**Background**

Small makers of filled buns, mooncakes and dumplings run an encrusting line. A filling unit delivers an endless rope of dough with the filling inside. They need the next machine in that line: a floor-standing station that cuts the rope into closed, rounded portions and passes them to a flattener.

**Goals**

- Take a vertical rope up to 45 mm across and make portions of 20 to 80 g.
- Close the skin over the filling at both ends. The cutter may leave no hole wider than 1 mm.
- Make 40 to 100 portions a minute over the whole weight range, adjustable while running.
- Cut while the rope keeps feeding.
- If something hard is in the rope, stop on it without damage.
- Let the parts that touch dough be taken off from the front for daily washing, with no more than two hand tools.
- Keep flour and wash water out of the drive.

**Constraints**

- Volume: 150 machines a year.
- Space: no more than 1,500 mm along the line, 1,000 mm front to back and 900 mm high, under the filling unit's outlet.
- The flattener's belt lies 500 mm above the floor. Portions may drop no more than 50 mm onto it.
- Mass: no more than 170 kg. Two people wheel the machine into place, and it then stands firm on a floor that is up to 20 mm out of level.
- Supply: single-phase 220 V, with no more than 500 W of motors. There is no compressed air.
- Bakery rooms up to 25 °C, with flour dust and wet cleaning every day.

## Design

**What one portion asks for**

At about 1.1 g/cm³, 80 g of dough is 73 cm³: a ball 52 mm across, or 46 mm of a 45 mm rope. A 20 g portion is a 33 mm ball. At 100 a minute a cycle lasts 0.6 s, for closing, cutting, opening and clearing. I rate the cut at 30 N m about the cutter's axis, an estimate to be tested with stiff dough.

**Closing the skin from all sides**

A single knife crossing the rope is simplest, but it leaves a flat face up to 45 mm wide with the filling bare. The skin has to be drawn inward all round, so I choose an iris.

Twelve acetal blades swing 24 degrees on pins 88 mm from the axis. Their tips open to a circle of 2 × 2 × 88 × sin 12° = 73 mm, and each slides along its neighbour's convex face. Cones 9 mm deep bevel the tips from both sides of the 26.6 mm blades, which leaves a land of 8.6 mm to press the skin together. One stainless ring drives all the blades through pins in slots and turns only 14 degrees. Split acetal rings carry it, so steel doesn't rub on steel over the food.

**A spring shuts, a cam opens**

A cam that drove the blades both ways would put the gearmotor's torque into any stone or tool in the rope. Here the cam only opens them. A spring shuts them through a rocker and a push rod, and if the blades meet something hard, the roller leaves the cam.

The spring is compressed 84 mm at 5.6 N/mm, which gives 470 N when shut. At the ring that is 470 × 80/87 × 0.105 = 45 N m. I estimate that friction takes a third, so little more than the rated 30 N m is left. Open, the spring gives about 600 N and loads the roller with 600 × 80/55 = 870 N on every turn. I therefore use a full-complement roller rated at 5.5 kN. At about six roller turns a cut it should last some 75 million cuts.

**Three motions from one shaft**

Separate drives for cutter, head and belt lift would need synchronising, and there is no air for cylinders. One camshaft keeps them in phase: one turn makes one portion. A 0.37 kW worm gearmotor turns it at up to 137 rpm through an inverter.

The cutter head needs only a smooth rise and fall, so an eccentric with 5 mm of throw gives it 10 mm. The belt lift needs a dwell, so it has a cam. Both carriages share two hardened 16 mm rods.

The lift is needed because of small portions. The middle of the blades' land stands 15 mm above the ceiling of the way out. A belt that supports a 33 mm portion at the cut lies 18 mm below that ceiling, so a fixed belt would trap it. The cam drops the belt 26 mm after the cut, and the way out becomes 42 to 67 mm high, plus 6 mm once the head is right up. Slots in the lift's upright set it 6 mm up or 24 mm down for the portion's size.

**Carrying portions to the flattener**

The belt is 120 mm wide and runs at π × 60 × 180/60 = 565 mm/s at most. It ends over a 10 mm roller, so that the nose reaches over the next belt. The nose tilts about 10 mm either way at its tip. A hanging roller takes up slack as the lift moves. The conveyor frame slides onto two 28 mm bars from the front, where latches and knobs hold it.

**Wet in front, dry behind**

Everything that meets dough stands in front of a stainless wall. The drive hangs on a 12 mm steel plate behind it, and sliding shields cover the openings for the moving bars. This allows painted or plated mild steel inside. A filter fan blows air in, and it leaves through the cabinet's floor.

To wash the cutter, the operator draws a ball lock pin, eases two clamps, pulls out the key under them, lifts the cutter 8 mm, until its locating pins leave the bar below, and brings it forward.

**Making 150 a year**

The volume doesn't carry press tools or castings. Deck, cabinet, hood, tray and conveyor beds are laser-cut and folded from 304, with inside radii of one sheet thickness, and TIG-welded where they have joints. Rails, arms and rocker are laser-cut plate; their close fits are reamed and their threads tapped afterwards. Rollers and shafts are turned. The cams are milled from C45, broached and hardened.

At twelve a machine, 1,800 blades a year might tempt one to mould them. A solid 26.6 mm section would sink and warp, and the shut faces stand only 0.1 mm apart, so they are milled from acetal.

Gearmotors, bearings, guide rods, ball bushes, rod ends, belt, castors, feet, locks and electrics are bought.

**Order of assembly**

1. Weld the frame, deck and cabinet; fit castors and feet.
2. Build the drive on its plate outside the cabinet. Put the closing spring in slack, bolt the rocker on, and only then drive up the preload screw. For service, back that screw off before undoing the rocker's bolt.
3. Slide the drive in from the rear and screw on the front posts and bars.
4. Fit the rollers, lift, conveyor and belt.
5. Build the cutter on a bench, clamp it on and set its closure with the push rod.
6. Add hood, sleeve, tray and cover, then the switch box, wiring and door.

**Check against the brief**

- Rope of 45 mm: met; the guide's bore is 54 mm.
- Portions of 20 to 80 g: met for room, as 52 mm passes under 67 mm. Shape is to be tested.
- Closed skin: to be tested. The shut tips leave a hole of about 0.65 mm at the centre, but play in the pins and the drive ring can add a few tenths, which uses up the margin to 1 mm. These plays have to be added up before release, and the fits tightened if the hole can pass 1 mm. The seal needs a trial with dough.
- 40 to 100 a minute: the shaft covers it with up to 137 rpm, and two dials on the cabinet's side set shaft and belt while they run. An 80 g portion needs 134 mm of travel to clear the cutter, 0.24 s at full belt speed. The way out is high enough for about 0.35 s at 100 a minute. With a 10:1 gearhead on the belt motor the travel would take 0.32 s and allow hardly any slip, so the gearhead is 7.5:1. That costs a quarter of the torque, but 2.7 N m still pulls the belt with 2.7/0.03 = 90 N. Slip is to be tested; if it takes more than the 0.11 s left, large portions miss the 100 a minute, and the belt motor needs a 5:1 gearhead, which pulls with only 60 N.
- Cutting while the rope feeds: met in part. While the blades shut, the head sinks about 4 mm, but the rope for 80 g portions advances about 9 mm. The rope has to bulge by the rest; to be tested. Will the buyer accept that? If not, large portions need 5 × 9/4 = 11 mm of throw and more height for the head, and the throw must be adjustable, as the thinner rope for 20 g portions advances only about 9 × 33/52 = 6 mm.
- Hard objects: provided for by the spring; to be tested.
- Washing: met for sleeve with liner, whole cutter, its blades, conveyor, belt, cover, tray and the two snub rollers, with two spanners. The snubs touch the belt's carrying face, so star knobs hold them, and they slide off forward once cover and belt are away. Taking the blades out of the cutter needs spanners of 8 and 13 mm. The cover's M5 bolts and the clamp screw's hexagon head fit the same two; an M6 bolt and a socket head would ask for two more tools.
- Flour and water: not met yet. Shields, gasket and sealed controls are there, to be tested, but the shield's slot of 16 × 26 mm is still open round the 10 mm push rod and needs a bellows, which the model lacks.
- 150 a year: met by the processes chosen.
- Space: met, at about 1,300 mm long, 870 mm deep and 770 mm high.
- Drop to the flattener: met, 28 mm with the nose in its middle setting and 39 mm with it tilted up. Levelling on a floor 20 mm out can add a little over 20 mm, so the nose is then tilted down, which takes off 10 mm.
- Mass: met, 145 kg on four castors of 80 kg each; the guard described below may add 25 kg at most.
- Uneven floor: met; the feet reach 55 mm below floor level.
- Supply: met, 370 + 60 = 430 W on 220 V single-phase.
- Room at 25 °C: I estimate the switch box at 19 K above the room, so 44 °C against the inverter's 50 °C; to be tested.

Three weak spots remain. Closing torque has almost no reserve over the rated cut. Opening against the spring takes an estimated 20 of the gearmotor's 22 N m. Both torques have to be measured before release. If closing falls short, the cutter needs a stronger spring and the motor a 15:1 worm gear; if only opening does, the gear is enough. That gear turns at 137 × 10/15 = 91 rpm on 50 Hz, so 100 a minute takes 55 Hz. And a way out up to 73 mm high lets a hand reach under the blades, so guarding there has to be assessed before the machine runs in a bakery. It needs a tunnel over the belt, closed round the cutter and up to the filling unit, as fingers also reach the blades through the guide's bore. It has to stay locked until the drive is off and the spring can't shut the blades, and keep the drive off while it is open; its length and the blades' run-down have to be worked out. The model below has neither this guard nor the larger throw yet, and the guard holds up its release.

design.py (build123d, millimetres) builds the pieces and their assembly, and ends with product, the parts list, where each made piece names the folder of its shop programs. Its other words: bodies: what moves as one, the first standing still; joins: how the copies of a body hold; joints: a tree, each at 0 in the pose drawn; stops: copies that meet at the end of a range; loops: pins that close a linkage; couples: gears, screws, belts and cables; followers: pushed along until they touch; springs: their two ends; cables: drawn only; order: each copy with the way it comes from, and how far; show: about six seconds of the product at work; along: threaded on before the wire is fixed; bends: pressed aside as the other moves; in_place: wound, tied or threaded where it sits; carries: the load of its use; yearly: how many are made in a year; spec: the ratings, loads, sizes and flows of such a product; turn: leaves its place by turning. Part 1 of 4:

FILE: design.py
"""Shutter cutting and rounding station of a food encrusting line."""
from math import asin, atan2, cos, degrees, dist, pi, radians, sin
from build123d import *

PITCH = {4: 0.7, 5: 0.8, 6: 1, 8: 1.25, 10: 1.5, 12: 1.75, 14: 2}
CLEAR = {4: 4.5, 5: 5.5, 6: 6.6, 8: 9, 10: 11, 12: 13}
FLATS = {4: 7, 5: 8, 6: 10, 8: 13, 10: 16, 12: 18, 14: 21}
WASHER_T, WASHER_M10, WASHER_M14, HEAVY_WASHER, EDGE = 1.6, 2, 2.5, 4, 0.5

# Base and cabinet; the cabinet's front face is y = 0
WIDTH, TOP, SHELF, SKIN, SHEET = 520, 760, 325, 1.5, 2
SIDE_X = WIDTH / 2 - SHEET
DEPTH, LIP = 526, 24  # cabinet's depth and its rim behind the door
DECK_Z, TUBE = 136, 40
FRAME_Z, TUBE_X = DECK_Z - SHEET - TUBE, WIDTH / 2 - SHEET - TUBE / 2
CROSS_TUBES = (-SHELF + 25, 6, DEPTH - 25)
PAD_T, WHEEL_D, TRAIL, CASTOR_HOLES = 8, 63, 29, (60, 50)
CASTOR_H = FRAME_Z - PAD_T
CASTORS = [(x, y) for y in (-SHELF + 58, DEPTH - 58) for x in (-214, 214)]
FOOT_REACH, FOOT_Z, FOOT_H, FOOT_STEM, OUTRIGGER_Z, OUTRIGGER_T = 49, 20, 45, 125, 97, 3
OUTRIGGERS = [(side, y) for y in (-SHELF + 32, DEPTH - 32) for side in (-1, 1)]
PLUGS, SIDE_PLUG, BLANKING_BOLT = [(-246, 719), (-197, 719), (-214, 648), (-246, 434)], (16, 420), (-246, 398)
DOOR_X, DOOR_Z, DOOR_RIM, GASKET_T, DOOR_GAP, DOOR_SWING = 248, (112, 758), 12, 3, 2, 180
HINGE_D, HINGE_L, HINGE_PIN, DOOR_ROWS, LOCK_X, LOCK_L = 12, 60, 7, (250, 620), -205, 18
STOP_AT, GLAND_AT = (350, 720), (400, 230)
START_AT, HALT_AT, DIALS, ISOLATOR_AT, EARTH_AT = (410, 720), (465, 720), [(390, 660), (390, 605)], (460, 630), (450, 230)
ISOLATOR_HOLES, DOOR_EARTH, PLATE_EARTH, BOX_EARTH = 36, (190, 230), (-200, 230), (170, 240)
FAN_AT, FAN_CUT, FAN_FRONT, FAN_DEEP = (420, 600), 125, (148, 6), 55  # it blows in over the switch box, and the air leaves through the floor
TOOTHED_T, LUG_T, LUG_L, EARTH_NUT_H = 0.6, 0.8, 17, 4.7

# Mounting plate, guides and carriages
PLATE_T, PLATE_X, PLATE_TOP, STEEL = 12, 222, 734, 10
BACK = SKIN + PLATE_T
ROD_D, ROD_X, ROD_OFF = 16, 55, 27
HOLDER_H, HOLDER_DEEP, HOLDER_SCREW_X, HOLDERS = 20, 40, 30, (254, 562, 724)
BLOCK_L, BLOCK_W, BLOCK_AXIS, BLOCK_HOLES = 44, 50, 19, (36, 34)  # SC16UU
CARRIAGE_X, CARRIAGE_Y, ROD_L = ROD_X + BLOCK_W / 2, BACK + ROD_OFF + BLOCK_AXIS, HOLDERS[2] - HOLDERS[0] + HOLDER_H
HEAD_BLOCKS, TABLE_BLOCKS, TABLE_TOP, SEAT_T = (596, 679), (334, 450), 545, 3  # at the cut
HEAD_Z, TABLE_Z, SPRING_Z = HEAD_BLOCKS[0] - BLOCK_L / 2, TABLE_BLOCKS[0] - BLOCK_L / 2, TABLE_BLOCKS[1] + BLOCK_L / 2 + SEAT_T
SPRING_D, SPRING_WIRE, SPRING_FREE, SPRING_L = 24, 2, 140, HOLDERS[1] - HOLDER_H / 2 - SPRING_Z

# Switchgear, in a sealed box behind the door; places are (x, z)
BOX_W, BOX_H, BOX_Y, BOX_BACK, BOX_FOOT, BOX_LUG = 380, 300, (345, 500), 6, 20, 3
BOX_Z, LID_POST = DECK_Z + BOX_FOOT + BOX_H / 2, 16
BOX_BOLTS, BOX_GLANDS = [(x, y) for x in (-204, 204) for y in (360, 410)], [(x, 190) for x in range(-140, 141, 70)]
RAIL_AT, INVERTER_AT, DIN_HOLES, INVERTER_HOLES = (40, 310), (-140, 310), 240, 130
BREAKER_X, CONTACTOR_X, CONTROLLER_X, SUPPLY_X, RELAY_X = 145, 100, 50, 10, -45

# Camshaft: one cam opens the shutter, an eccentric works the head, and a cam the belt lift
# Its angles count from the cut, where the head is lowest
SHAFT_Y, SHAFT_Z, SHAFT_D, SHAFT_END_D, SHAFT_SLIP = 170, 540, 20, 18, 0.02
CHEEKS, CHEEK_TABS, CHEEK_TAB, TAB_PLAY = (-142, 86), (510, 613), 30, 0.25
THROW, LINK_L, LINK_GAP, LINK_BUSH_L, CAM_T, SHORT_SPACER, LONG_SPACER, COLLAR_L = 5, 72, 2.5, 18, 15, 33.8, 75.5, 14
ECCENTRIC_D, BIG_END_D, SEAT_TIGHT, HOUSING_TIGHT = 40, 68, 0.01, 0.025  # 6008 bearing, seats k5 and N7
HOLLOW_L, TORQUE_ARM, TORQUE_ANGLE, TORQUE_EYE = 78, 100, 135, (-6, 8)  # size 040
UNIT_BOLTS, UNIT_FLANGE, UNIT_RING, UNIT_RING_L = 90, 12, 2.3, 31  # UCFL204
SHAFT_X, SHUTTER_CAM_X = CHEEKS[0] - UNIT_RING - UNIT_RING_L, CHEEKS[0] - UNIT_RING + SHORT_SPACER
HEAD_LINK_X, HOLLOW_X = SHUTTER_CAM_X + CAM_T + LONG_SPACER, CHEEKS[1] + STEEL + UNIT_RING + UNIT_RING_L + 2
CAM_X = HEAD_LINK_X + CAM_T + SHORT_SPACER
KEY, KEY_L, MOTOR_KEY_L, KEY_SEAT, KEY_TOP = 6, 14, 32, 3.5, 2.8  # DIN 6885: form B under the cams, form A in the gearmotor
KEYWAYS = [*[(x + CAM_T / 2, SHAFT_D, KEY_L + KEY) for x in (SHUTTER_CAM_X, HEAD_LINK_X, CAM_X)], (HOLLOW_X + HOLLOW_L / 2, SHAFT_END_D, MOTOR_KEY_L)]
CAM_BASE, TABLE_DROP, HEAD_STROKE, SENSOR_R, SENSOR_GAP, SENSOR_L = 45, 26, 2 * THROW, 53, 1.5, 50
FOLLOWER_D, FOLLOWER_RIM, FOLLOWER_STUD = 19, 0.6, 20  # KRV19, without a cage, as the closing spring loads it all the time
SHUTTER_TIMING = (10, 70, 280, 350)  # the shutter starts to open, is open, starts to shut and is shut
LIFT_TIMING = (0, 80, 210, 300)  # the lift leaves the head, is down, starts up and follows the head again

# Rocker: a spring shuts the blades, so that they stop on anything hard
ROCKER_ARM, ROCKER_TAIL, SPRING_ARM, ROCKER_T, ROCKER_GAP = 87, 55, 80, 12, 2
JOURNAL_D, JOURNAL_PLAY, JOURNAL_BORE, JOURNAL_COLLAR, END_PLAY = 16, 0.03, 10.2, 4.5, 0.4
ROCKER_BUSH_D, ROCKER_BUSH_L, FOLLOWER_HOLE, PIN_TIGHT = 22, 25, 8.02, 0.02
CLOSER_D, CLOSER_WIRE, CLOSER_L, CLOSER_FREE, CLOSER_PIN, SHOE_T = 70, 6, 112, 196, (8, 60), 10  # 470 N shut, 600 N open
CLOSER_SPIGOT, CUP_DROP, CUP_H, CUP_SLOT, CUP_FLOOR, CUP_HOLE = (CLOSER_D - 2 * CLOSER_WIRE - 1, 8), 18, 26, ROCKER_T + 1, 4, 8.1
PRELOAD_L, PRELOAD_TRAVEL, PRELOAD_BLOCK, SOCKET_D, SOCKET_DEEP = 140, CLOSER_FREE - CLOSER_L + 2, (30, 75, 20), 12.1, 20  # M12 jack screw
LEG_Y, LEG_LAND = (249, 270), 8  # the cheek's leg, between belt motor and spring shoe

# Shutter, about its own axis
LINE_Y = -160  # middle of the belt
LOWER_Z, LOWER_T, LOWER_AF, LOWER_BORE = 608, 8, 216, 100
OUTFEED_W, OUTFEED_DEEP = 60, 6  # portions up to 62 high leave under the lower plate
BLADES, BLADE_ROOM, BLADE_PLAY, PIVOT_R, HUB_D = 12, 27, 0.4, 88, 30
BLADE_SWING, BLADE_GAP, BLADE_BEVEL, BLADE_TIP, PIVOT_D = 24, 0.1, 9, 0.4, 10
PIN_D, PIN_L, PIN_R, PIN_Y = 6, 26, 60, -5  # the drive ring's pins run in slots of the blades
SPIGOT_D, SPIGOT_TIGHT, PIVOT_PLAY, PIN_PLAY = 6, 0.03, 0.1, 0.1
RIM_SCREW_L = 5  # short, as a pivot pin stands behind it
RING_D, RING_T, RING_Z = 206, 15, LOWER_Z + LOWER_T + BLADE_ROOM
RING_BORE, SEAT_D, SEAT_DEEP, RIM_D, DRIVE_BORE, DRIVE_PLAY, WEAR_T, WEAR_SPLIT = 134, 150, 11, 144, 78, 0.2, 2, 3
COLLAR_D, COLLAR_H, DRIVE_Z, DRIVE_TOP = 88, 9, RING_Z + DRIVE_PLAY, RING_Z + RING_T - WEAR_T - DRIVE_PLAY
DRIVE_T, SEAT_Z = DRIVE_TOP - DRIVE_Z, RING_Z + RING_T - SEAT_DEEP
POST_R, POST_ANGLE, KEEPERS, KEEPER_W, GRIPS = 97, 15, (54, 126, 234, 306), 10, (352, 188)
REAR_POST_R, REAR_POST_D = 95, 16  # the post between lever and head bar takes most of the push rod's thrust
LEVER_R, LEVER_H, LEVER_T, LEVER_W, LEVER_EYE, LEVER_SCREW_R = 105, 22, 12, 20, 8.05, 57
CLAMP_X, CLAMP_Y, CLAMP_H, CLAMP_KEY_T = 14, -30, 46, 10
LOCATING_PINS = [(-18, -55), (18, -55)]  # they take the push rod's twist
HEAD_BAR_W, BAR_T, HEAD_BAR_Y = 50, 20, -70
BALL_W, EYE_L, PUSH_ROD_L = 12, 36, 340  # M8 rod ends
SHIELD_X, SHIELD_Z, GUIDE_W, GUIDE_T, GUIDE_LAP, GUIDE_L, GUIDE_HOLES = (-138, 88), (572, 684), 16, 6, 6, 124, 108
GUIDE_Z, GUIDE_SCREW, GUIDE_PLAY, GUIDE_REBATE, TAB_X = SHIELD_Z[1] - GUIDE_L / 2, 5, 0.4, SKIN + 0.7, -110
GUIDE_SCREWS = [(x, GUIDE_Z + k * GUIDE_HOLES / 2) for x in (SHIELD_X[0] - GUIDE_SCREW, SHIELD_X[1] + GUIDE_SCREW) for k in (-1, 1)]

# Hood and sleeve
HOOD_W, HOOD_DEEP, HOOD_H = 348, 285, 135
HOOD_TIP = 14  # the gussets end in a short flange
HOOD_SCREWS = [(x, z) for x in (-161, 161) for z in (646, 724)]
SLEEVE_D, SLEEVE_L, SLEEVE_NECK, SLEEVE_FLANGE, LINER_D, LINER_L, LINER_Z = 76, 46, 80, 105, 64, 68, 700
SLEEVE_SCREWS, FLANGE_T = [(270, -6), (317, -22)], 10
LIP_D, LIP_T, INSERT_D = 68, 3, 6  # the liner hangs by its lip

# Belt lift
LIFT_W, LIFT_L, LIFT_H, LIFT_TOP, BRACKET_T = 72, 126, 26, 595, 4
UPRIGHT_W, UPRIGHT_Y, UPRIGHT_Z, UPRIGHT_SLOTS, UPRIGHT_SCREWS = 70, -50, (397, 547), [(411, 493), (501, 539)], (465, 511)
BRACKET_Z, TABLE_BAR_Z, TABLE_BAR_H = LIFT_TOP - LIFT_H - BRACKET_T, sum(UPRIGHT_SCREWS) / 2, 70
LIFT_SHIELD_W, LIFT_SHIELD_Z, LIFT_SHIELD_Y = 64, (410, 562), -1

# Conveyor; places are (x, z)
BELT_W, BELT_T, ROLLER_L, RAIL_GAP, RAIL_T, CHEEK_T = 120, 1.5, 124, 136, 8, 5
RAIL_TOP, RAIL_H, SEAM_X, STEP_X, STEP_DEEP, STEP_WEB = 550, 30, -290, 65, 37, (24, 18)
RAIL_Z, NEAR_Y, FAR_Y = RAIL_TOP - RAIL_H / 2, LINE_Y - RAIL_GAP / 2, LINE_Y + RAIL_GAP / 2
SLOT_X = (-648, -312)
SLOT_W = 6  # as narrow as the laser cuts in this plate
LONG_BED, SHORT_BED, BED_H = (-740, -70), (70, 290), 17
BARS, BAR_D, LATCH_PIVOT, LATCH_T = [(-192, 516), (192, 516)], 28, (22, 22), 3  # the rails' holes pass over the knobs
LATCH_STOP, LATCH_SWING, SPANNER_L = (-9, 22), 258, 12
TRACKING, LUG_X, TRACKING_LUG = 2, 294, (12, 10, 16)  # the tail axle's far end sets this far each way
TAIL, KNEE, NOSE, NOSE_BARS = (313, 533), (-802, RAIL_Z), (-940, 522), [(-762, RAIL_Z), (-866, 524)]
IDLER_D, KNEE_D, NOSE_D, TENSION_D = 32, 30, 10, 56
NOSE_PIN, NOSE_TIGHT, NOSE_BEARING_D, NOSE_BEARING_W = 4, 0.005, 9, 4  # 684 bearings, seat k5
KNEE_PIN, NOSE_LIFT, ROLLER_BORE, CROWN, ARM_SOCKET_D = 8, 3, 19, 0.3, 12.1
SNUBS, DRIVE, DRIVE_D, LAGGING, UNIT_OFF = [(-172, 475), (-124, 472)], (-148, 414), 60, 5, 55  # the snubs wrap the belt 235 degrees round the drive
DRIVE_JOURNAL, DRIVE_FILLET, DRIVE_UNIT_BOLTS, DRIVE_UNIT_FLANGE, DRIVE_UNIT_ANGLE = 25, 6, 99, 14, 45  # UCFL205, aslant to pass the snub axles
UNIT_STUD_L, UNIT_STUD_OUT = 25, 10  # the spacers' studs end inside the mounting plate, short of the belt motor
AXLE_D, BEARING_D, BEARING_W, BEARING_FLOAT, BUSH_D = 12, 24, 6, 0.5, 14  # 6901 bearings and plain bushes
MOTOR_DROP, MOTOR_HOLES, MOTOR_BOSS, MOTOR_SHAFT_D, MOTOR_SHAFT_L, GRUB_Y = 18, 73.5, 36, 12, 32, -12
ARM_PIVOT, ARM_L, ARM_ANGLE, ARM_D, ARM_Y, ARM_HUB = (-56, 479), 180, -24, 12, -76, 20
COVER_X, COVER_Z, COVER_Y, COVER_RIM, COVER_POSTS = (-221, -62), (312, 493), -268, 17, [(-207, 427), (-77, 427)]
TRAY_X, TRAY_Y, TRAY_Z, TRAY_H = (-362, 303), (-250, -20), 312, 42
TRAY_BRACKETS, TRAY_BRACKET_T, TRAY_HOLES, TRAY_SCREW_Z, SCRAPER_T = (-180, 135), 5, 40, 338, 12
PLATE_BOLT, PLATE_KNOB = (210, 281), (-52, 410)


def turned(point, angle, about=(0, 0)):
    x, y, a = point[0] - about[0], point[1] - about[1], radians(angle)
    return about[0] + x * cos(a) - y * sin(a), about[1] + x * sin(a) + y * cos(a)


def bearing_of(point):
    return degrees(atan2(point[1], point[0]))


def middle(pair):
    return (pair[0] + pair[1]) / 2


def span(pair):
    return pair[1] - pair[0]


def grid(centre, dx, dy):
    return [(centre[0] + i * dx / 2, centre[1] + j * dy / 2) for i in sorted({-1, 1} if dx else {0}) for j in sorted({-1, 1} if dy else {0})]


def share(angle, timing):
    """How much of a cam's stroke is made; the law is harmonic."""
    start, out, back, home = timing
    part = min(max((angle % 360 - start) / (out - start), 0), 1) - min(max((angle % 360 - back) / (home - back), 0), 1)
    return (1 - cos(pi * part)) / 2


def table_at(angle):
    """The table sinks with the head until the cut, then drops away."""
    head = THROW * (1 - cos(radians(angle)))
    return head - (head + TABLE_DROP) * share(angle, LIFT_TIMING)


def pin_in_slot(swing):
    """A drive pin's bearing about the shutter's axis, with its blade swung so far open."""
    return swing + degrees(asin((PIN_Y - PIVOT_R * sin(radians(swing))) / PIN_R))


# What follows from the sizes
TENSION = turned((ARM_PIVOT[0] + ARM_L, ARM_PIVOT[1]), ARM_ANGLE, ARM_PIVOT)
PIN_AT, RING_SWING = turned((PIN_R, 0), pin_in_slot(0)), pin_in_slot(0) - pin_in_slot(BLADE_SWING)
SLOT_ENDS = (turned(turned(PIN_AT, -RING_SWING), -BLADE_SWING, (PIVOT_R, 0))[0] - 1, PIN_AT[0] + 1)
ROCKER_SWING, TABLE_RISE = degrees(asin(LEVER_R * sin(radians(RING_SWING)) / ROCKER_ARM)), round(max(map(table_at, range(360))), 2)
ROCKER_X, ROCKER_Y, ROCKER_Z = SHUTTER_CAM_X - ROCKER_GAP - ROCKER_T, SHAFT_Y + ROCKER_TAIL, SHAFT_Z + CAM_BASE + FOLLOWER_D / 2
CLOSER_AT = (ROCKER_X + ROCKER_T / 2, ROCKER_Y + SPRING_ARM, ROCKER_Z - CUP_DROP - CLOSER_L)
PRELOAD_Z = CLOSER_AT[2] - SHOE_T - PRELOAD_TRAVEL - PRELOAD_BLOCK[2]
TORQUE_AT, SENSOR_AT = turned((SHAFT_Y + TORQUE_ARM, SHAFT_Z), TORQUE_ANGLE, (SHAFT_Y, SHAFT_Z)), (SHAFT_Y - SENSOR_R, SHAFT_Z)
LINK_TOP, LEVER_SCREWS = SHAFT_Z - THROW + LINK_L, [turned((-LEVER_SCREW_R, 0), a) for a in (-15, 15)]
LEVER_TOP = DRIVE_TOP + LEVER_H
RING_POSTS, REAR_POST = [turned((POST_R, 0), POST_ANGLE + a) for a in (0, 240)], turned((REAR_POST_R, 0), POST_ANGLE + 120)
FRONT_BALL = Vector(-LEVER_R, LINE_Y, LEVER_TOP + BALL_W / 2)
REAR_BALL = Vector(ROCKER_X + ROCKER_T + WASHER_T + BALL_W / 2, ROCKER_Y, ROCKER_Z + ROCKER_ARM)
ROD_WAY, FOLLOWER_Z = (REAR_BALL - FRONT_BALL).normalized(), SHAFT_Z + CAM_BASE + FOLLOWER_D / 2 + TABLE_DROP
HEAD_ARM_X, TABLE_ARM_X = HEAD_LINK_X + CAM_T + LINK_GAP, CAM_X + CAM_T + FOLLOWER_RIM + WASHER_T
HINGE_AT, GEAR_BACK = (DOOR_X + HINGE_D / 2, DEPTH + HINGE_D / 2), BOX_Y[0] + BOX_BACK
HEAD_BAR_Z = LOWER_Z - BAR_T / 2
HEAD_BAR_SCREWS, TABLE_BAR_SCREWS = grid((0, HEAD_BAR_Z), 2 * CLAMP_X, 0), [(0, z) for z in UPRIGHT_SCREWS]
BLOCKS = [(x, z) for z in HEAD_BLOCKS + TABLE_BLOCKS for x in (-ROD_X, ROD_X)]
HOLDER_SCREWS = [p for z in HOLDERS for p in grid((0, z), 2 * HOLDER_SCREW_X, 0)]
TRAY_SCREWS = [p for x in TRAY_BRACKETS for p in grid((x, TRAY_SCREW_Z), TRAY_HOLES, 0)]
UNIT_SCREWS = [turned(p, DRIVE_UNIT_ANGLE, DRIVE) for p in grid(DRIVE, 0, DRIVE_UNIT_BOLTS)]
MOTOR_SCREWS = grid((DRIVE[0], DRIVE[1] - MOTOR_DROP), MOTOR_HOLES, MOTOR_HOLES)
GEAR_SCREWS = grid(RAIL_AT, DIN_HOLES, 0) + grid(INVERTER_AT, 0, INVERTER_HOLES)
LID_SCREWS = grid((0, BOX_Z), BOX_W - LID_POST, BOX_H - LID_POST)
POST_SCREWS = [*SNUBS, ARM_PIVOT]
ROLLERS = [TAIL, *SNUBS, TENSION]
SCRAPER_Z = DRIVE[1] - DRIVE_D / 2 - BELT_T - 0.2 - SCRAPER_T / 2
ARM_LIFT = degrees(asin((RAIL_TOP - RAIL_H - ARM_HUB / 2 - ARM_PIVOT[1]) / ARM_L)) - ARM_ANGLE
NOSE_TILT, LIFT_RANGE = degrees(asin(NOSE_LIFT / (NOSE_BARS[0][0] - KNEE[0]))), [UPRIGHT_SCREWS[1] + 4 - UPRIGHT_SLOTS[1][1], UPRIGHT_SCREWS[1] - 4 - UPRIGHT_SLOTS[1][0]]
FOOT_RISE = {-1: 27.5, 1: OUTRIGGER_Z - FOOT_Z - FOOT_H}  # up to the castor's pedal, and to the outrigger
ARM_ROOT, NOSE_W, SCRAPER_SCREW = CARRIAGE_Y + STEEL - SHAFT_Y, RAIL_GAP - 2 * CHEEK_T, COVER_RIM - 5
LOW = (Align.CENTER, Align.CENTER, Align.MIN)
HIGH = (Align.CENTER, Align.CENTER, Align.MAX)


# Places, named by the way that the piece's own z points
def front(x, y, z):
    return Location(Plane((x, y, z), (1, 0, 0), (0, -1, 0)))


def rear(x, y, z):
    return Location(Plane((x, y, z), (-1, 0, 0), (0, 1, 0)))


def right(x, y, z):
    return Location(Plane((x, y, z), (0, 1, 0), (1, 0, 0)))


def left(x, y, z):
    return Location(Plane((x, y, z), (0, -1, 0), (-1, 0, 0)))


def down(x, y, z):
    return Pos(x, y, z) * Rot(180, 0, 0)


def radial(angle, r, z):
    return Rot(0, 0, angle) * right(r, 0, z)


# Features that many pieces share
def holes(d, places):
    """Round holes in the open sketch."""
    with Locations(*places):
        Circle(d / 2, mode=Mode.SUBTRACT)


def window(x, y, corner=3):
    """A cut-out between two x and two y in the open sketch."""
    with Locations((middle(x), middle(y))):
        RectangleRounded(span(x), span(y), corner, mode=Mode.SUBTRACT)


def bore(d, depth, places):
    with Locations(*places):
        Cylinder(d / 2, depth, align=HIGH, mode=Mode.SUBTRACT)

def tapped(m, depth, places, run_out=3):
    """Blind threads, with the core hole's run-out in pitches."""
    bore(m, depth, places)
    bore(round(m - PITCH[m] + 0.01, 1), depth + run_out * PITCH[m], places)


def folded(plane, points, t, length):
    """A strip of sheet whose outside follows the points, turning left, with an inside radius of t."""
    ways = [(Vector(b) - Vector(a)).normalized().rotate(Axis.Z, 90) for a, b in zip(points, points[1:])]
    inner = [Vector(p) + (a + b) * t / (1 + a.dot(b)) for p, a, b in zip(points, ways[:1] + ways, ways + ways[-1:])]
    with BuildPart() as strip:
        with BuildSketch(plane) as side:
            Polygon(*points, *inner[::-1], align=None)
            for corners, radius in ((inner, t), (points, 2 * t)):
                fillet([side.vertices().sort_by_distance(p)[0] for p in corners[1:-1]], radius)
        extrude(amount=length / 2, both=True)
    return strip.part


def channel(plane, width, height, t, length):
    return folded(plane, [(-width / 2, height), (-width / 2, 0), (width / 2, 0), (width / 2, height)], t, length)

def pan(length, width, height, t):
    """A folded pan, its corners lapped for welding."""
    with BuildPart() as box:
        add(channel(Plane.YZ, width, height, t, length - 4 * t))
        add(channel(Plane.XZ, length, height, t, width - 4 * t))
        with Locations((0, 0, height)):
            with GridLocations(0, width - t, 1, 2):
                Box(length, t, height - 2 * t, align=HIGH)
            with GridLocations(length - t, 0, 2, 1):
                Box(t, width - 2 * t - 0.4, height - 2 * t, align=HIGH)
    return box.part


def stepped(steps, inside=0):
    """A turned piece from (diameter, length) steps along z, with broken corners."""
    with BuildPart() as piece:
        z = 0
        for d, length in steps:
            with Locations((0, 0, z)):
                Cylinder(d / 2, length, align=LOW)
            z += length
        chamfer([face.outer_wire().edge() for face in piece.faces().filter_by(Axis.Z)], EDGE)
        if inside:
            Hole(inside / 2)
    return piece.part


def post(steps, root, tip, flats=0):
    """A turned post, tapped at both ends; a spanner fits the flats at its root."""
    with BuildPart() as piece:
        add(stepped(steps))
        tapped(*root, [down(0, 0, 0)])
        tapped(*tip, [(0, 0, sum(length for _, length in steps))])
        if flats:
            with GridLocations(0, 2 * flats, 1, 2):
                Box(2 * flats, flats, SPANNER_L, align=LOW, mode=Mode.SUBTRACT)
    return piece.part


def tube(d, inside, length):
    with BuildPart() as piece:
        Cylinder(d / 2, length, align=LOW)
        Hole(inside / 2)
    return piece.part


# Base and cabinet
def make_deck():
    with BuildPart() as deck:
        add(pan(DEPTH + SHELF, WIDTH, TUBE + SHEET, SHEET))
        bore(CLEAR[6], SHEET, [((DEPTH - SHELF) / 2 - y, x, SHEET) for x, y in BOX_BOLTS])
        with BuildSketch():  # the cabinet's floor lets air and water out
            with Locations((-220, 0)):
                with GridLocations(14, 130, 8, 2):
                    SlotOverall(110, 5, rotation=90)
        extrude(amount=SHEET, mode=Mode.SUBTRACT)
    return deck.part


def square_tube(length):
    with BuildPart() as piece:
        with BuildSketch():
            RectangleRounded(TUBE, TUBE, 2 * SHEET)
            RectangleRounded(TUBE - 2 * SHEET, TUBE - 2 * SHEET, SHEET, mode=Mode.SUBTRACT)
        extrude(amount=length / 2, both=True)
    return piece.part


def make_side_tube():
    return square_tube(span(CROSS_TUBES[::2]) + TUBE)


def make_cross_tube():
    return square_tube(2 * TUBE_X - TUBE)


def make_castor_pad():
    with BuildPart() as pad:
        with BuildSketch():
            RectangleRounded(86, 76, 4)
            holes(6, grid((0, 0), *CASTOR_HOLES))
        extrude(amount=PAD_T)
    return pad.part


def make_outrigger():
    length, height, tip = FOOT_REACH + 22, 37, 15
    with BuildPart() as arm:
        add(channel(Plane.YZ.offset(length / 2), 56, height, OUTRIGGER_T, length))
        with BuildSketch(Plane.XZ) as side:
            Polygon((0, 0), (length, 0), (length, tip), (FOOT_REACH - 8, tip + 4), (0, height), align=None)
            fillet(side.vertices().filter_by(lambda v: v.X > 0 and v.Y > 0), 8)
        extrude(amount=30, both=True, mode=Mode.INTERSECT)
        with Locations((FOOT_REACH, 0)):
            Hole(CLEAR[12] / 2)
    return arm.part


def front_windows(more):
    """What passes both the cabinet's front and the mounting plate, whose edges the skin laps."""
    def room(x, z, corner=3):
        window((x[0] - more, x[1] + more), (z[0] - more, z[1] + more), corner)
    room((-HEAD_BAR_W / 2 - 3, HEAD_BAR_W / 2 + 3), (LOWER_Z - BAR_T - 2, LOWER_Z + HEAD_STROKE + 4))
    room((-BAR_T / 2 - 3, BAR_T / 2 + 3), (TABLE_BAR_Z - TABLE_BAR_H / 2 - TABLE_DROP - 3, TABLE_BAR_Z + TABLE_BAR_H / 2 + 6))
    room((-LEVER_R - 10, 10 - LEVER_R), (672, 702), 8)


FRONT_SCREWS = {4: GUIDE_SCREWS, 6: HOOD_SCREWS + TRAY_SCREWS + COVER_POSTS + [PLATE_KNOB], 8: POST_SCREWS + [PLATE_BOLT], 10: UNIT_SCREWS + BARS}


def make_cabinet_front():
    with BuildPart() as shell:
        with BuildSketch(Plane.XZ):
            with Locations((0, DECK_Z)):
                Rectangle(2 * SIDE_X, TOP - DECK_Z - 2 * SKIN, align=LOW[1:])
            front_windows(0)
            holes(DRIVE_JOURNAL + 4, [DRIVE])
            holes(6, PLUGS[:2])
            holes(10, PLUGS[2:])
            holes(CLEAR[6], [BLANKING_BOLT])
            for m, places in FRONT_SCREWS.items():
                holes(CLEAR[m], places)
        extrude(amount=-SKIN)
        add(folded(Plane.YZ, [(DEPTH, TOP - LIP), (DEPTH, TOP), (0, TOP), (0, TOP - 10)], SKIN, 2 * SIDE_X))
    return shell.part


def side_panel(cut):
    """x is the cabinet's depth, y its height, and the rim points up."""
    rim = (DECK_Z, TOP - LIP - 0.5)
    with BuildPart() as panel:
        with BuildSketch() as wall:
            with Locations((SKIN, DECK_Z)):
                Rectangle(DEPTH - 3 * SKIN, TOP - SKIN - DECK_Z, align=Align.MIN)
            fillet(wall.vertices().group_by(Axis.Y)[-1].sort_by(Axis.X)[0], SKIN)
            cut()
        extrude(amount=SKIN)
        add(folded(Plane.XZ.offset(-middle(rim)), [(DEPTH - 10, 0), (DEPTH, 0), (DEPTH, LIP)], SKIN, span(rim)))
    return panel.part


def make_left_side():
    def cut():
        holes(22.3, [STOP_AT, START_AT, HALT_AT, *DIALS])
        holes(10, [ISOLATOR_AT])
        holes(CLEAR[4], grid(ISOLATOR_AT, ISOLATOR_HOLES, ISOLATOR_HOLES))
    return side_panel(cut)


def make_right_side():
    def cut():
        holes(20.5, [GLAND_AT])
        holes(10, [SIDE_PLUG])
        holes(CLEAR[5], [EARTH_AT])
        window(*[(at - FAN_CUT / 2, at + FAN_CUT / 2) for at in FAN_AT], 0.5)
    return mirror(side_panel(cut), Plane.XY)


def make_door():
    """Its rim points outward, and stiffens it against the gasket."""
    with BuildPart() as door:
        add(pan(2 * DOOR_X, span(DOOR_Z), DOOR_RIM, SHEET))
        bore(22.3, SHEET, [(-LOCK_X, z - middle(DOOR_Z), SHEET) for z in DOOR_ROWS])
        bore(CLEAR[5], SHEET, [(-DOOR_EARTH[0], DOOR_EARTH[1] - middle(DOOR_Z), SHEET)])
    return door.part


def make_gasket():
    with BuildPart() as gasket:
        with BuildSketch():
            with Locations((0, middle(DOOR_Z))):
                RectangleRounded(2 * DOOR_X - 4 * SHEET, span(DOOR_Z) - 4 * SHEET, 5)
            window((LIP - SIDE_X, SIDE_X - LIP), (DOOR_Z[0] + 20, TOP - LIP), 5)
        extrude(amount=GASKET_T)
    return gasket.part


# Chassis and lifts
def make_mounting_plate():
    with BuildPart() as plate:
        with BuildSketch():
            half = [(PLATE_X - 50, DECK_Z + 14), (PLATE_X - 36, DECK_Z), (PLATE_X, DECK_Z), (PLATE_X, 560), (178, 610), (178, PLATE_TOP)]
            Polygon(*half, *[(-x, z) for x, z in half[::-1]], align=None)
            front_windows(2)
            with Locations(*[(x + STEEL / 2, z) for x in CHEEKS for z in CHEEK_TABS]):
                Rectangle(STEEL + TAB_PLAY, CHEEK_TAB + TAB_PLAY, mode=Mode.SUBTRACT)
            window((90, 190), (170, 300), 20)
            window((-70, 70), (640, 700), 20)
            holes(MOTOR_BOSS + 2, [DRIVE])
            holes(5, [PLATE_EARTH])
            more = {4: [], 6: MOTOR_SCREWS, 8: HOLDER_SCREWS, 10: []}
            for m, places in FRONT_SCREWS.items():
                holes(m, places + more[m])
        extrude(amount=PLATE_T)
    return plate.part


def make_cheek():
    """Two tabs place it in the mounting plate; its leg carries the closing spring's preload block."""
    foot = PRELOAD_Z - LEG_LAND
    with BuildPart() as cheek:
        with BuildSketch():
            Polygon((BACK, 480), (215, 480), (LEG_Y[0], 444), (LEG_Y[0], foot), (LEG_Y[1], foot), (LEG_Y[1], 460), (245, 510), (245, 620), (BACK, 640), align=None)
            with Locations(*[(BACK, z) for z in CHEEK_TABS]):
                Rectangle(2 * STEEL, CHEEK_TAB)
            with Locations((SHAFT_Y + 50, SHAFT_Z), (BACK, middle((HOLDERS[1], GUIDE_SCREWS[0][1])))):
                SlotCenterToCenter(100, 36, mode=Mode.SUBTRACT)
            holes(10, grid((SHAFT_Y, SHAFT_Z), 0, UNIT_BOLTS) + [(ROCKER_Y, ROCKER_Z), TORQUE_AT])
            holes(CLEAR[8], [SENSOR_AT])
        extrude(amount=STEEL)
    return cheek.part


def make_rod_holder():
    with BuildPart() as holder:
        Box(2 * CARRIAGE_X, HOLDER_DEEP, HOLDER_H, align=(Align.CENTER, Align.MIN, Align.CENTER))
        with Locations((-ROD_X, ROD_OFF), (ROD_X, ROD_OFF)):
            Hole((ROD_D + SHAFT_SLIP) / 2)
        bore(CLEAR[8], HOLDER_DEEP, [rear(x, HOLDER_DEEP, 0) for x in (-HOLDER_SCREW_X, HOLDER_SCREW_X)])
        bore(6, CARRIAGE_X - ROD_X, [left(-CARRIAGE_X, ROD_OFF, 0), right(CARRIAGE_X, ROD_OFF, 0)])
    return holder.part


def make_return_spring():
    return tube(SPRING_D, SPRING_D - 2 * SPRING_WIRE, SPRING_L)


def make_spring_seat():
    """It spans the ball bush's seal, and keeps the spring off the rod."""
    return stepped([(34, SEAT_T), (SPRING_D - 2 * SPRING_WIRE - 0.2, 10)], ROD_D + 0.5)


def carriage(bottom, top, blocks, bar_screws):
    with BuildPart() as plate:
        with BuildSketch():
            with Locations((0, (top - bottom) / 2)):
                RectangleRounded(2 * CARRIAGE_X + 6, top - bottom + 2, 5)
            holes(CLEAR[5], [p for x, z in blocks for p in grid((x, z - bottom), *BLOCK_HOLES)])
            holes(CLEAR[8], [(x, z - bottom) for x, z in bar_screws])
        extrude(amount=STEEL)
    return plate.part


def make_head_carriage():
    return carriage(HEAD_Z, HEAD_BLOCKS[1] + BLOCK_L / 2, BLOCKS[:4], HEAD_BAR_SCREWS)


def make_table_carriage():
    return carriage(TABLE_Z, TABLE_TOP, BLOCKS[4:], TABLE_BAR_SCREWS)


def carriage_arm(d, outline):
    """The hole is the origin; the straight end is welded to a carriage."""
    with BuildPart() as arm:
        with BuildSketch() as side:
            Polygon(*outline, align=None)
            fillet(side.vertices().filter_by(lambda v: v.X > ARM_ROOT + 1), 10)
            holes(d, [(0, 0)])
        extrude(amount=STEEL)
    return arm.part


def make_head_arm():
    return carriage_arm(10, [(ARM_ROOT, 6), (14, -18), (14, 14), (ARM_ROOT, 56)])


def make_table_arm():
    return carriage_arm(8, [(ARM_ROOT, -140), (-64, -140), (-46, -14), (14, -14), (14, 14), (-72, 14), (-86, -85), (ARM_ROOT, -85)])


def make_head_bar():
    length = CARRIAGE_Y - HEAD_BAR_Y
    with BuildPart() as bar:
        Box(HEAD_BAR_W, length, BAR_T, align=(Align.CENTER, Align.MAX, Align.CENTER))
        tapped(8, 18, [rear(x, 0, 0) for x in (-CLAMP_X, CLAMP_X)])
        with Locations(*grid((0, CLAMP_Y - CARRIAGE_Y), 2 * CLAMP_X, 0)):
            Hole(4)
        with Locations(*[(x, y - CARRIAGE_Y) for x, y in LOCATING_PINS]):
            Hole((PIN_D + PIN_PLAY) / 2)
    return bar.part


def make_table_bar():
    length = CARRIAGE_Y - LIFT_SHIELD_Y
    with BuildPart() as bar:
        Box(BAR_T, length, TABLE_BAR_H, align=(Align.CENTER, Align.MAX, Align.CENTER))
        tapped(8, 18, [end(0, y, z - TABLE_BAR_Z) for end, y in ((rear, 0), (front, -length)) for z in UPRIGHT_SCREWS])
    return bar.part


def make_lift_shield():
    """It rides on the table bar, and covers that bar's window over the whole stroke."""
    with BuildPart() as shield:
        with BuildSketch():
            with Locations((0, middle(LIFT_SHIELD_Z))):
                RectangleRounded(LIFT_SHIELD_W, span(LIFT_SHIELD_Z), 3)
            holes(CLEAR[8], TABLE_BAR_SCREWS)
        extrude(amount=SKIN)
    return shield.part


def make_lift_spacer():
    length = LIFT_SHIELD_Y - SKIN - UPRIGHT_Y
    with BuildPart() as bar:
        Box(BAR_T, length, TABLE_BAR_H, align=(Align.CENTER, Align.MIN, Align.CENTER))
        bore(CLEAR[8], length, [front(0, 0, z - TABLE_BAR_Z) for z in UPRIGHT_SCREWS])
    return bar.part


# Main drive
def make_camshaft():
    with BuildPart() as shaft:
        add(stepped([(SHAFT_D - SHAFT_SLIP, HOLLOW_X - SHAFT_X), (SHAFT_END_D - SHAFT_SLIP, HOLLOW_L - 1)]))
        tapped(8, 18, [down(0, 0, 0), (0, 0, HOLLOW_X + HOLLOW_L - 1 - SHAFT_X)])
        for x, d, length in KEYWAYS:
            with BuildSketch(radial(0, d / 2 - KEY_SEAT, x - SHAFT_X)):
                SlotOverall(length, KEY, rotation=90)
            extrude(amount=KEY, mode=Mode.SUBTRACT)
    return shaft.part


def keyed_bore(d=SHAFT_D):
    with BuildPart() as hole:
        with BuildSketch():
            Circle(d / 2)
            Rectangle(d / 2 + KEY_TOP, KEY, align=(Align.MIN, Align.CENTER))
        extrude(amount=HOLLOW_L)
    return hole.part


def plate_cam(roller):
    """From the roller's centre at each angle of the shaft."""
    def pitch(angle):
        return Vector(turned(roller(angle), -angle))

    def flank(angle):
        return pitch(angle) + (pitch(angle + 0.1) - pitch(angle - 0.1)).normalized().rotate(Axis.Z, -90) * FOLLOWER_D / 2
    with BuildPart() as cam:
        with BuildSketch():
            with BuildLine():
                for angle in range(360, 0, -10):
                    ThreePointArc(flank(angle), flank(angle - 5), flank(angle - 10))
            make_face()
        extrude(amount=CAM_T)
        add(keyed_bore(), mode=Mode.SUBTRACT)
    return cam.part


def make_table_cam():
    return plate_cam(lambda angle: (0, FOLLOWER_Z - SHAFT_Z + table_at(angle)))


def make_shutter_cam():
    height = ROCKER_Z - SHAFT_Z
    return plate_cam(lambda angle: turned((0, height), -ROCKER_SWING * share(angle, SHUTTER_TIMING), (ROCKER_TAIL, height)))


def make_eccentric():
    with BuildPart() as eccentric:
        with Locations((0, -THROW)):
            add(stepped([(ECCENTRIC_D + SEAT_TIGHT, CAM_T)]))
        add(keyed_bore(), mode=Mode.SUBTRACT)
    return eccentric.part


def make_link():
    big, small = BIG_END_D / 2 + 10, 15
    slant = degrees(asin((big - small) / LINK_L))
    with BuildPart() as link:
        with BuildSketch():
            Circle(big)
            with Locations((0, LINK_L)):
                Circle(small)
            side = [turned((big, 0), slant), turned((small, LINK_L), slant, (0, LINK_L))]
            Polygon(*side, *[(-x, y) for x, y in side[::-1]], align=None)
            holes(BIG_END_D - HOUSING_TIGHT, [(0, 0)])
            holes(BUSH_D, [(0, LINK_L)])
        extrude(amount=CAM_T)
    return link.part


def make_short_spacer():
    return tube(25, 21, SHORT_SPACER)


def make_long_spacer():
    return tube(25, 21, LONG_SPACER)


def make_torque_spacer():
    return tube(18, 11, HOLLOW_X + TORQUE_EYE[0] - CHEEKS[1] - STEEL)


def make_rocker():
    """Its tail carries the roller, its upright arm the push rod, and its level arm the spring cup."""
    with BuildPart() as rocker:
        with BuildSketch() as outline:
            for end, width in (((0, ROCKER_ARM), 26), ((-ROCKER_TAIL, 0), 26), ((SPRING_ARM, 0), 24)):
                SlotArc(Edge.make_line((0, 0), end), width)
            Circle(17)
            fillet(outline.vertices().filter_by(lambda v: dist((v.X, v.Y), (0, 0)) < 20), 5)
            holes(ROCKER_BUSH_D, [(0, 0)])
            holes(8, [(0, ROCKER_ARM)])
            holes(FOLLOWER_HOLE, [(-ROCKER_TAIL, 0)])
            holes(CLOSER_PIN[0] - PIN_TIGHT, [(SPRING_ARM, 0)])
        extrude(amount=ROCKER_T)
    return rocker.part

def make_rocker_journal():
    """A bolt through it draws its collar onto the cheek."""
    return stepped([(26, JOURNAL_COLLAR), (JOURNAL_D - JOURNAL_PLAY, ROCKER_BUSH_L + END_PLAY)], JOURNAL_BORE)


def make_closing_spring():
    return tube(CLOSER_D, CLOSER_D - 2 * CLOSER_WIRE, CLOSER_L)

def make_spring_cup():
    """It straddles the rocker and pivots on the spring pin, so that the spring's end, at z = 0, stays square."""
    with BuildPart() as cup:
        with Locations((0, 0, -CLOSER_SPIGOT[1])):
            add(stepped([CLOSER_SPIGOT, (CLOSER_D, CUP_H)]))
        with Locations((0, 0, CUP_FLOOR)):
            Box(CUP_SLOT, CLOSER_D, CUP_H, align=LOW, mode=Mode.SUBTRACT)
        with Locations(right(0, 0, CUP_DROP)):
            Hole(CUP_HOLE / 2)
    return cup.part


def make_spring_shoe():
    """Its socket rides on the preload screw's tip."""
    with BuildPart() as shoe:
        add(stepped([(CLOSER_D, SHOE_T), CLOSER_SPIGOT, (24, 8)]))
        bore(SOCKET_D, SOCKET_DEEP, [down(0, 0, 0)])
    return shoe.part


def make_preload_block():
    """The shoe comes down on it when the screw is backed off, and the spring is then slack."""
    with BuildPart() as block:
        Box(*PRELOAD_BLOCK, align=Align.MIN)
        with Locations((CLOSER_AT[0] - CHEEKS[0] - STEEL, CLOSER_AT[1] - LEG_Y[0])):
            Hole(6)
    return block.part


def make_push_rod():
    """A turnbuckle that sets the closure: the rear thread is left-handed, and a tommy bar turns it."""
    with BuildPart() as rod:
        add(stepped([(8, 24), (10, PUSH_ROD_L - 48), (8, 24)]))
        with Locations(right(0, 0, 40)):
            Hole(2)
    return rod.part


# Shutter
def make_lower_plate():
    with BuildPart() as plate:
        with BuildSketch() as outline:
            RegularPolygon(LOWER_AF / 2, 8, major_radius=False, rotation=22.5)
            Rectangle(HEAD_BAR_W + 10, -LINE_Y - 14, align=LOW[1:])
            fillet(outline.vertices(), 4)
            holes(LOWER_BORE, [(0, 0)])
            holes(PIN_D, [(x, y - LINE_Y) for x, y in LOCATING_PINS])
            holes(CLEAR[5], RING_POSTS)
            holes(CLEAR[8], [REAR_POST])
            with Locations(*grid((0, CLAMP_Y - LINE_Y + 15), 2 * CLAMP_X, 0)):  # open to the rear, so that the clamp's studs stay in the head bar
                SlotCenterToCenter(30, CLEAR[8], rotation=90, mode=Mode.SUBTRACT)
        extrude(amount=LOWER_T)
        Box(LOWER_AF, OUTFEED_W, OUTFEED_DEEP, align=(Align.MAX, Align.CENTER, Align.MIN), mode=Mode.SUBTRACT)
    return plate.part


def make_pivot_pin():
    """It hangs from the upper ring, whose seat also centres the drive ring; its shoulder is at z = 0."""
    spigot = RING_T - 0.5
    with BuildPart() as pin:
        with Locations((0, 0, -spigot)):
            add(stepped([(SPIGOT_D + SPIGOT_TIGHT, spigot), (PIVOT_D - PIVOT_PLAY, BLADE_ROOM - 0.5)]))
    return pin.part


def make_blade():
    """Drawn shut, the shutter's axis at the origin. Its convex face is the path of its neighbour's tip."""
    half, reach, height = 180 / BLADES, BLADE_SWING + 2, BLADE_ROOM - BLADE_PLAY
    chord = 2 * PIVOT_R * sin(radians(half))
    face, back = (turned((0, -chord), a) for a in (half, -half))
    face_arc = [turned((face[0], face[1] + chord - BLADE_GAP / 2), half - a, face) for a in (BLADE_TIP, reach / 2, reach)]
    back_arc = [turned((back[0], back[1] + chord + BLADE_GAP / 2), -half - a, back) for a in (reach, reach / 2, BLADE_TIP)]
    hub = [turned((PIVOT_R + HUB_D / 2, 0), a, (PIVOT_R, 0)) for a in (118, 0, -94)]
    with BuildPart() as blade:
        with BuildSketch():
            with BuildLine():
                ThreePointArc(*face_arc)
                ThreePointArc(face_arc[-1], (44, 0.5), hub[0])
                ThreePointArc(*hub)
                Line(hub[-1], back_arc[0])
                ThreePointArc(*back_arc)
                Line(back_arc[-1], face_arc[0])
            make_face()
            holes(PIVOT_D, [(PIVOT_R, 0)])
            with Locations((middle(SLOT_ENDS), PIN_Y)):
                SlotCenterToCenter(span(SLOT_ENDS), PIN_D + PIN_PLAY, mode=Mode.SUBTRACT)
        extrude(amount=height)
        with Locations((0, 0, 0), down(0, 0, height)):
            Cone(BLADE_BEVEL, 0, BLADE_BEVEL, align=LOW, mode=Mode.SUBTRACT)
    return blade.part


def make_ring_post():
    return tube(8, 6, BLADE_ROOM)


def make_rear_post():
    return tube(REAR_POST_D, CLEAR[8], BLADE_ROOM)


def make_upper_ring():
    with BuildPart() as ring:
        add(stepped([(RING_D, RING_T)], RING_BORE))
        bore(SEAT_D, SEAT_DEEP, [(0, 0, RING_T)])
        bore(5, RING_T, [(*p, RING_T) for p in RING_POSTS])
        bore(8, RING_T, [(*REAR_POST, RING_T)])
        bore(SPIGOT_D, RING_T, [(*turned((PIVOT_R, 0), 360 / BLADES * k), RING_T) for k in range(BLADES)])
        tapped(5, 11, [radial(a, RING_D / 2, RING_T / 2) for a in KEEPERS])
        tapped(5, RIM_SCREW_L + 1.5 * PITCH[5], [radial(270, RING_D / 2, RING_T / 2)], run_out=1.5)
        tapped(6, 13, [radial(a, RING_D / 2, RING_T / 2) for a in GRIPS])
    return ring.part


def make_drive_ring():
    """Its rim runs between the wear rings, and its underside covers the blades."""
    boss = SEAT_Z + WEAR_T - DRIVE_Z
    with BuildPart() as ring:
        add(stepped([(RING_BORE - 2, boss), (RIM_D, DRIVE_T - boss), (COLLAR_D, COLLAR_H)], DRIVE_BORE))
        bore(PIN_D, DRIVE_T, [(*turned(PIN_AT, 360 / BLADES * k), DRIVE_T) for k in range(BLADES)])
        bore(8, DRIVE_T, [(*p, DRIVE_T) for p in LEVER_SCREWS])
    return ring.part


def make_wear_ring():
    """Two of them, flanges outward, line the seat; the split lets them grow and shrink."""
    height = (SEAT_DEEP - 0.4) / 2
    with BuildPart() as ring:
        add(stepped([(SEAT_D - DRIVE_PLAY / 4, height)], RING_BORE))
        bore(RIM_D + 3 * DRIVE_PLAY / 4, height - WEAR_T, [(0, 0, height)])
        Box(SEAT_D, WEAR_SPLIT, height, align=(Align.MIN, Align.CENTER, Align.MIN), mode=Mode.SUBTRACT)
    return ring.part


def make_lever():
    """A tee about the shutter's axis."""
    root = LEVER_SCREWS[0][0]
    with BuildPart() as lever:
        with BuildSketch() as plan:
            for ends in (LEVER_SCREWS, [(root, 0), (-LEVER_R, 0)]):
                SlotArc(Edge.make_line(*ends), LEVER_W)
            fillet(plan.vertices().filter_by(lambda v: -LEVER_R + 1 < v.X < root and abs(v.Y) < LEVER_W / 2 + 1), 4)
            holes(CLEAR[8], LEVER_SCREWS)
            holes(LEVER_EYE, [(-LEVER_R, 0)])
        extrude(amount=LEVER_T)
    return lever.part


def make_lever_spacer():
    return tube(16, 9, LEVER_H - LEVER_T)


def make_keeper():
    """Its inside corner lies on the upper ring's rim."""
    leg, reach = 8, (RING_D - SEAT_D) / 2 + 5
    with BuildPart() as keeper:
        with BuildSketch():
            Polygon((0, 0), (0, 1 - RING_T), (leg, 1 - RING_T), (leg, 10), (-reach, 10), (-reach, 0), align=None)
        extrude(amount=KEEPER_W / 2, both=True)
        bore(CLEAR[5], leg, [right(leg, -RING_T / 2, 0)])
    return keeper.part


def make_clamp_spacer():
    return tube(16, 9, CLAMP_H - CLAMP_KEY_T)


def make_clamp_key():
    """Half a turn of the clamps frees it; with it drawn out to the right, the shutter lifts off its pins."""
    with BuildPart() as key:
        with BuildSketch():
            with Locations((10, 0)):
                RectangleRounded(76, 24, 4)
            with Locations((-CLAMP_X, 0)):
                SlotCenterToCenter(4 * CLAMP_X, CLEAR[8], mode=Mode.SUBTRACT)
        extrude(amount=CLAMP_KEY_T)
    return key.part


def make_shield():
    with BuildPart() as shield:
        with BuildSketch():
            with Locations((SHIELD_X[0], SHIELD_Z[0])):
                Rectangle(span(SHIELD_X), span(SHIELD_Z), align=Align.MIN)
            with Locations((TAB_X, SHIELD_Z[0])):
                Rectangle(42, 735 - SHIELD_Z[0], align=LOW[1:])
            with Locations((0, HEAD_BAR_Z)):
                Rectangle(HEAD_BAR_W + 1, BAR_T + 0.6, mode=Mode.SUBTRACT)
            with Locations((-LEVER_R, FRONT_BALL.Z - 2)):
                SlotOverall(26, 16, rotation=90, mode=Mode.SUBTRACT)
        extrude(amount=SKIN)
    return shield.part


def make_shield_guide():
    """The shield's edge runs at x = 0."""
    with BuildPart() as guide:
        with Locations((-GUIDE_LAP, 0)):
            Box(GUIDE_W, GUIDE_L, GUIDE_T, align=(Align.MIN, Align.CENTER, Align.MIN))
        with Locations((GUIDE_PLAY, 0)):
            Box(GUIDE_W, GUIDE_L, GUIDE_REBATE, align=(Align.MAX, Align.CENTER, Align.MIN), mode=Mode.SUBTRACT)
        with Locations(*grid((GUIDE_SCREW, 0), 0, GUIDE_HOLES)):
            Hole(CLEAR[4] / 2)
    return guide.part


# Hood and sleeve
def make_hood():
    half, bend, rim = HOOD_W / 2, 2 * SHEET, (-HOOD_H, -8)
    with BuildPart() as hood:
        add(folded(Plane.XZ.offset((HOOD_DEEP + bend) / 2), [(half, -HOOD_H), (half, 0), (-half, 0), (-half, -HOOD_H)], SHEET, HOOD_DEEP - bend))
        add(folded(Plane.YZ.offset(TAB_X), [(0, -14), (0, 0), (-10, 0)], SHEET, 50))  # drip lip over the push rod
        with BuildSketch(Plane.YZ):
            Polygon((-HOOD_DEEP, -HOOD_TIP), (-HOOD_DEEP, -HOOD_H), (-12, -HOOD_H), align=None)
        extrude(amount=HOOD_W, both=True, mode=Mode.SUBTRACT)
        flange = folded(Plane.XY.offset(middle(rim)), [(half, -10), (half, 0), (half - 22, 0)], SHEET, span(rim))
        add([flange, flange.mirror(Plane.YZ)])
        bore(SLEEVE_NECK + 0.5, SHEET, [(0, LINE_Y, 0)])
        bore(CLEAR[6], SHEET, [rear(x, 0, z - TOP) for x, z in HOOD_SCREWS])
    return hood.part


def make_sleeve():
    """The flange's underside is z = 0."""
    neck = 14
    with BuildPart() as sleeve:
        with Locations((0, 0, -SLEEVE_L)):
            add(stepped([(SLEEVE_D, SLEEVE_L - neck), (SLEEVE_NECK, neck), (SLEEVE_FLANGE, FLANGE_T)], LINER_D + 0.4))
        bore(LIP_D + 0.4, TOP + FLANGE_T - (LINER_Z + LINER_L - LIP_T), [(0, 0, FLANGE_T)])
        bore(INSERT_D, 10, [radial(a, SLEEVE_NECK / 2, z) for a, z in SLEEVE_SCREWS])
    return sleeve.part


def make_liner():
    with BuildPart() as liner:
        add(stepped([(LINER_D, LINER_L - LIP_T), (LIP_D, LIP_T)], 54))  # bore
        chamfer(liner.edges().filter_by(GeomType.CIRCLE).group_by(Axis.Z)[-1].sort_by(SortBy.RADIUS)[0], 3)
    return liner.part


# Belt lift
def make_upright():
    half, neck = UPRIGHT_W / 2, 14
    with BuildPart() as upright:
        with BuildSketch():
            side = [(half, 0), (half, span(UPRIGHT_Z)), (neck, span(UPRIGHT_Z)), (neck, BRACKET_Z - UPRIGHT_Z[0])]
            Polygon(*side, *[(-x, z) for x, z in side[::-1]], align=None)
            for slot in UPRIGHT_SLOTS:  # the web between them stops the lift short of the shutter
                with Locations((0, middle(slot) - UPRIGHT_Z[0])):
                    SlotOverall(span(slot), CLEAR[8], rotation=90, mode=Mode.SUBTRACT)
        extrude(amount=RAIL_T)
    return upright.part


def make_lift_bracket():
    half, reach = LIFT_W / 2 + 2, (LINE_Y - LIFT_L / 2 - 3, UPRIGHT_Y + 6)
    drip = turned((half + 15, BRACKET_T), -18, (half, BRACKET_T))
    with BuildPart() as bracket:
        add(folded(Plane.XZ.offset(LINE_Y - middle(reach)), [drip, (half, BRACKET_T), (-half, BRACKET_T), (-drip[0], drip[1])], BRACKET_T, span(reach)))
        with BuildSketch(Plane.XY.offset(BRACKET_T)):  # the drip edges end short of the far rail
            for side in (-1, 1):
                with Locations((side * (half + 12), LIFT_L / 2 + 52)):
                    RectangleRounded(40, 100, 3)
        extrude(amount=-3 * BRACKET_T, mode=Mode.SUBTRACT)
    return bracket.part


def make_lift_plate():
    return pan(LIFT_L, LIFT_W, LIFT_H, SHEET)


# Conveyor
def by_bars(offset):
    return [(x + offset[0], z + offset[1]) for x, z in BARS]


def make_rail():
    with BuildPart() as rail:
        with BuildSketch() as side:
            with Locations((SEAM_X, RAIL_Z)):
                Rectangle(TAIL[0] - SEAM_X, RAIL_H, align=(Align.MIN, Align.CENTER))
            with Locations(TAIL):
                Circle(RAIL_TOP - TAIL[1])
            with Locations(*BARS):
                RectangleRounded(48, 42, 6)
            with Locations((0, RAIL_TOP)):
                Rectangle(2 * (STEP_X + STEP_WEB[0]), STEP_DEEP + STEP_WEB[1], align=HIGH[1:])
                RectangleRounded(2 * STEP_X, 2 * STEP_DEEP, 2, mode=Mode.SUBTRACT)
            holes(BAR_D + 0.4, BARS[:1])
            for at, run, d in ((BARS[1], 2, BAR_D + 0.4), (TAIL, 2 * TRACKING, CLEAR[6])):
                with Locations(at):
                    SlotCenterToCenter(run, d, mode=Mode.SUBTRACT)
            holes(5, by_bars(LATCH_PIVOT))
            holes(4, by_bars(LATCH_STOP))
        extrude(amount=RAIL_T)
    return rail.part


def make_tracking_lug():
    with BuildPart() as lug:
        Box(*TRACKING_LUG)
        bore(6, TRACKING_LUG[0], [right(TRACKING_LUG[0] / 2, 0, 0)])
    return lug.part
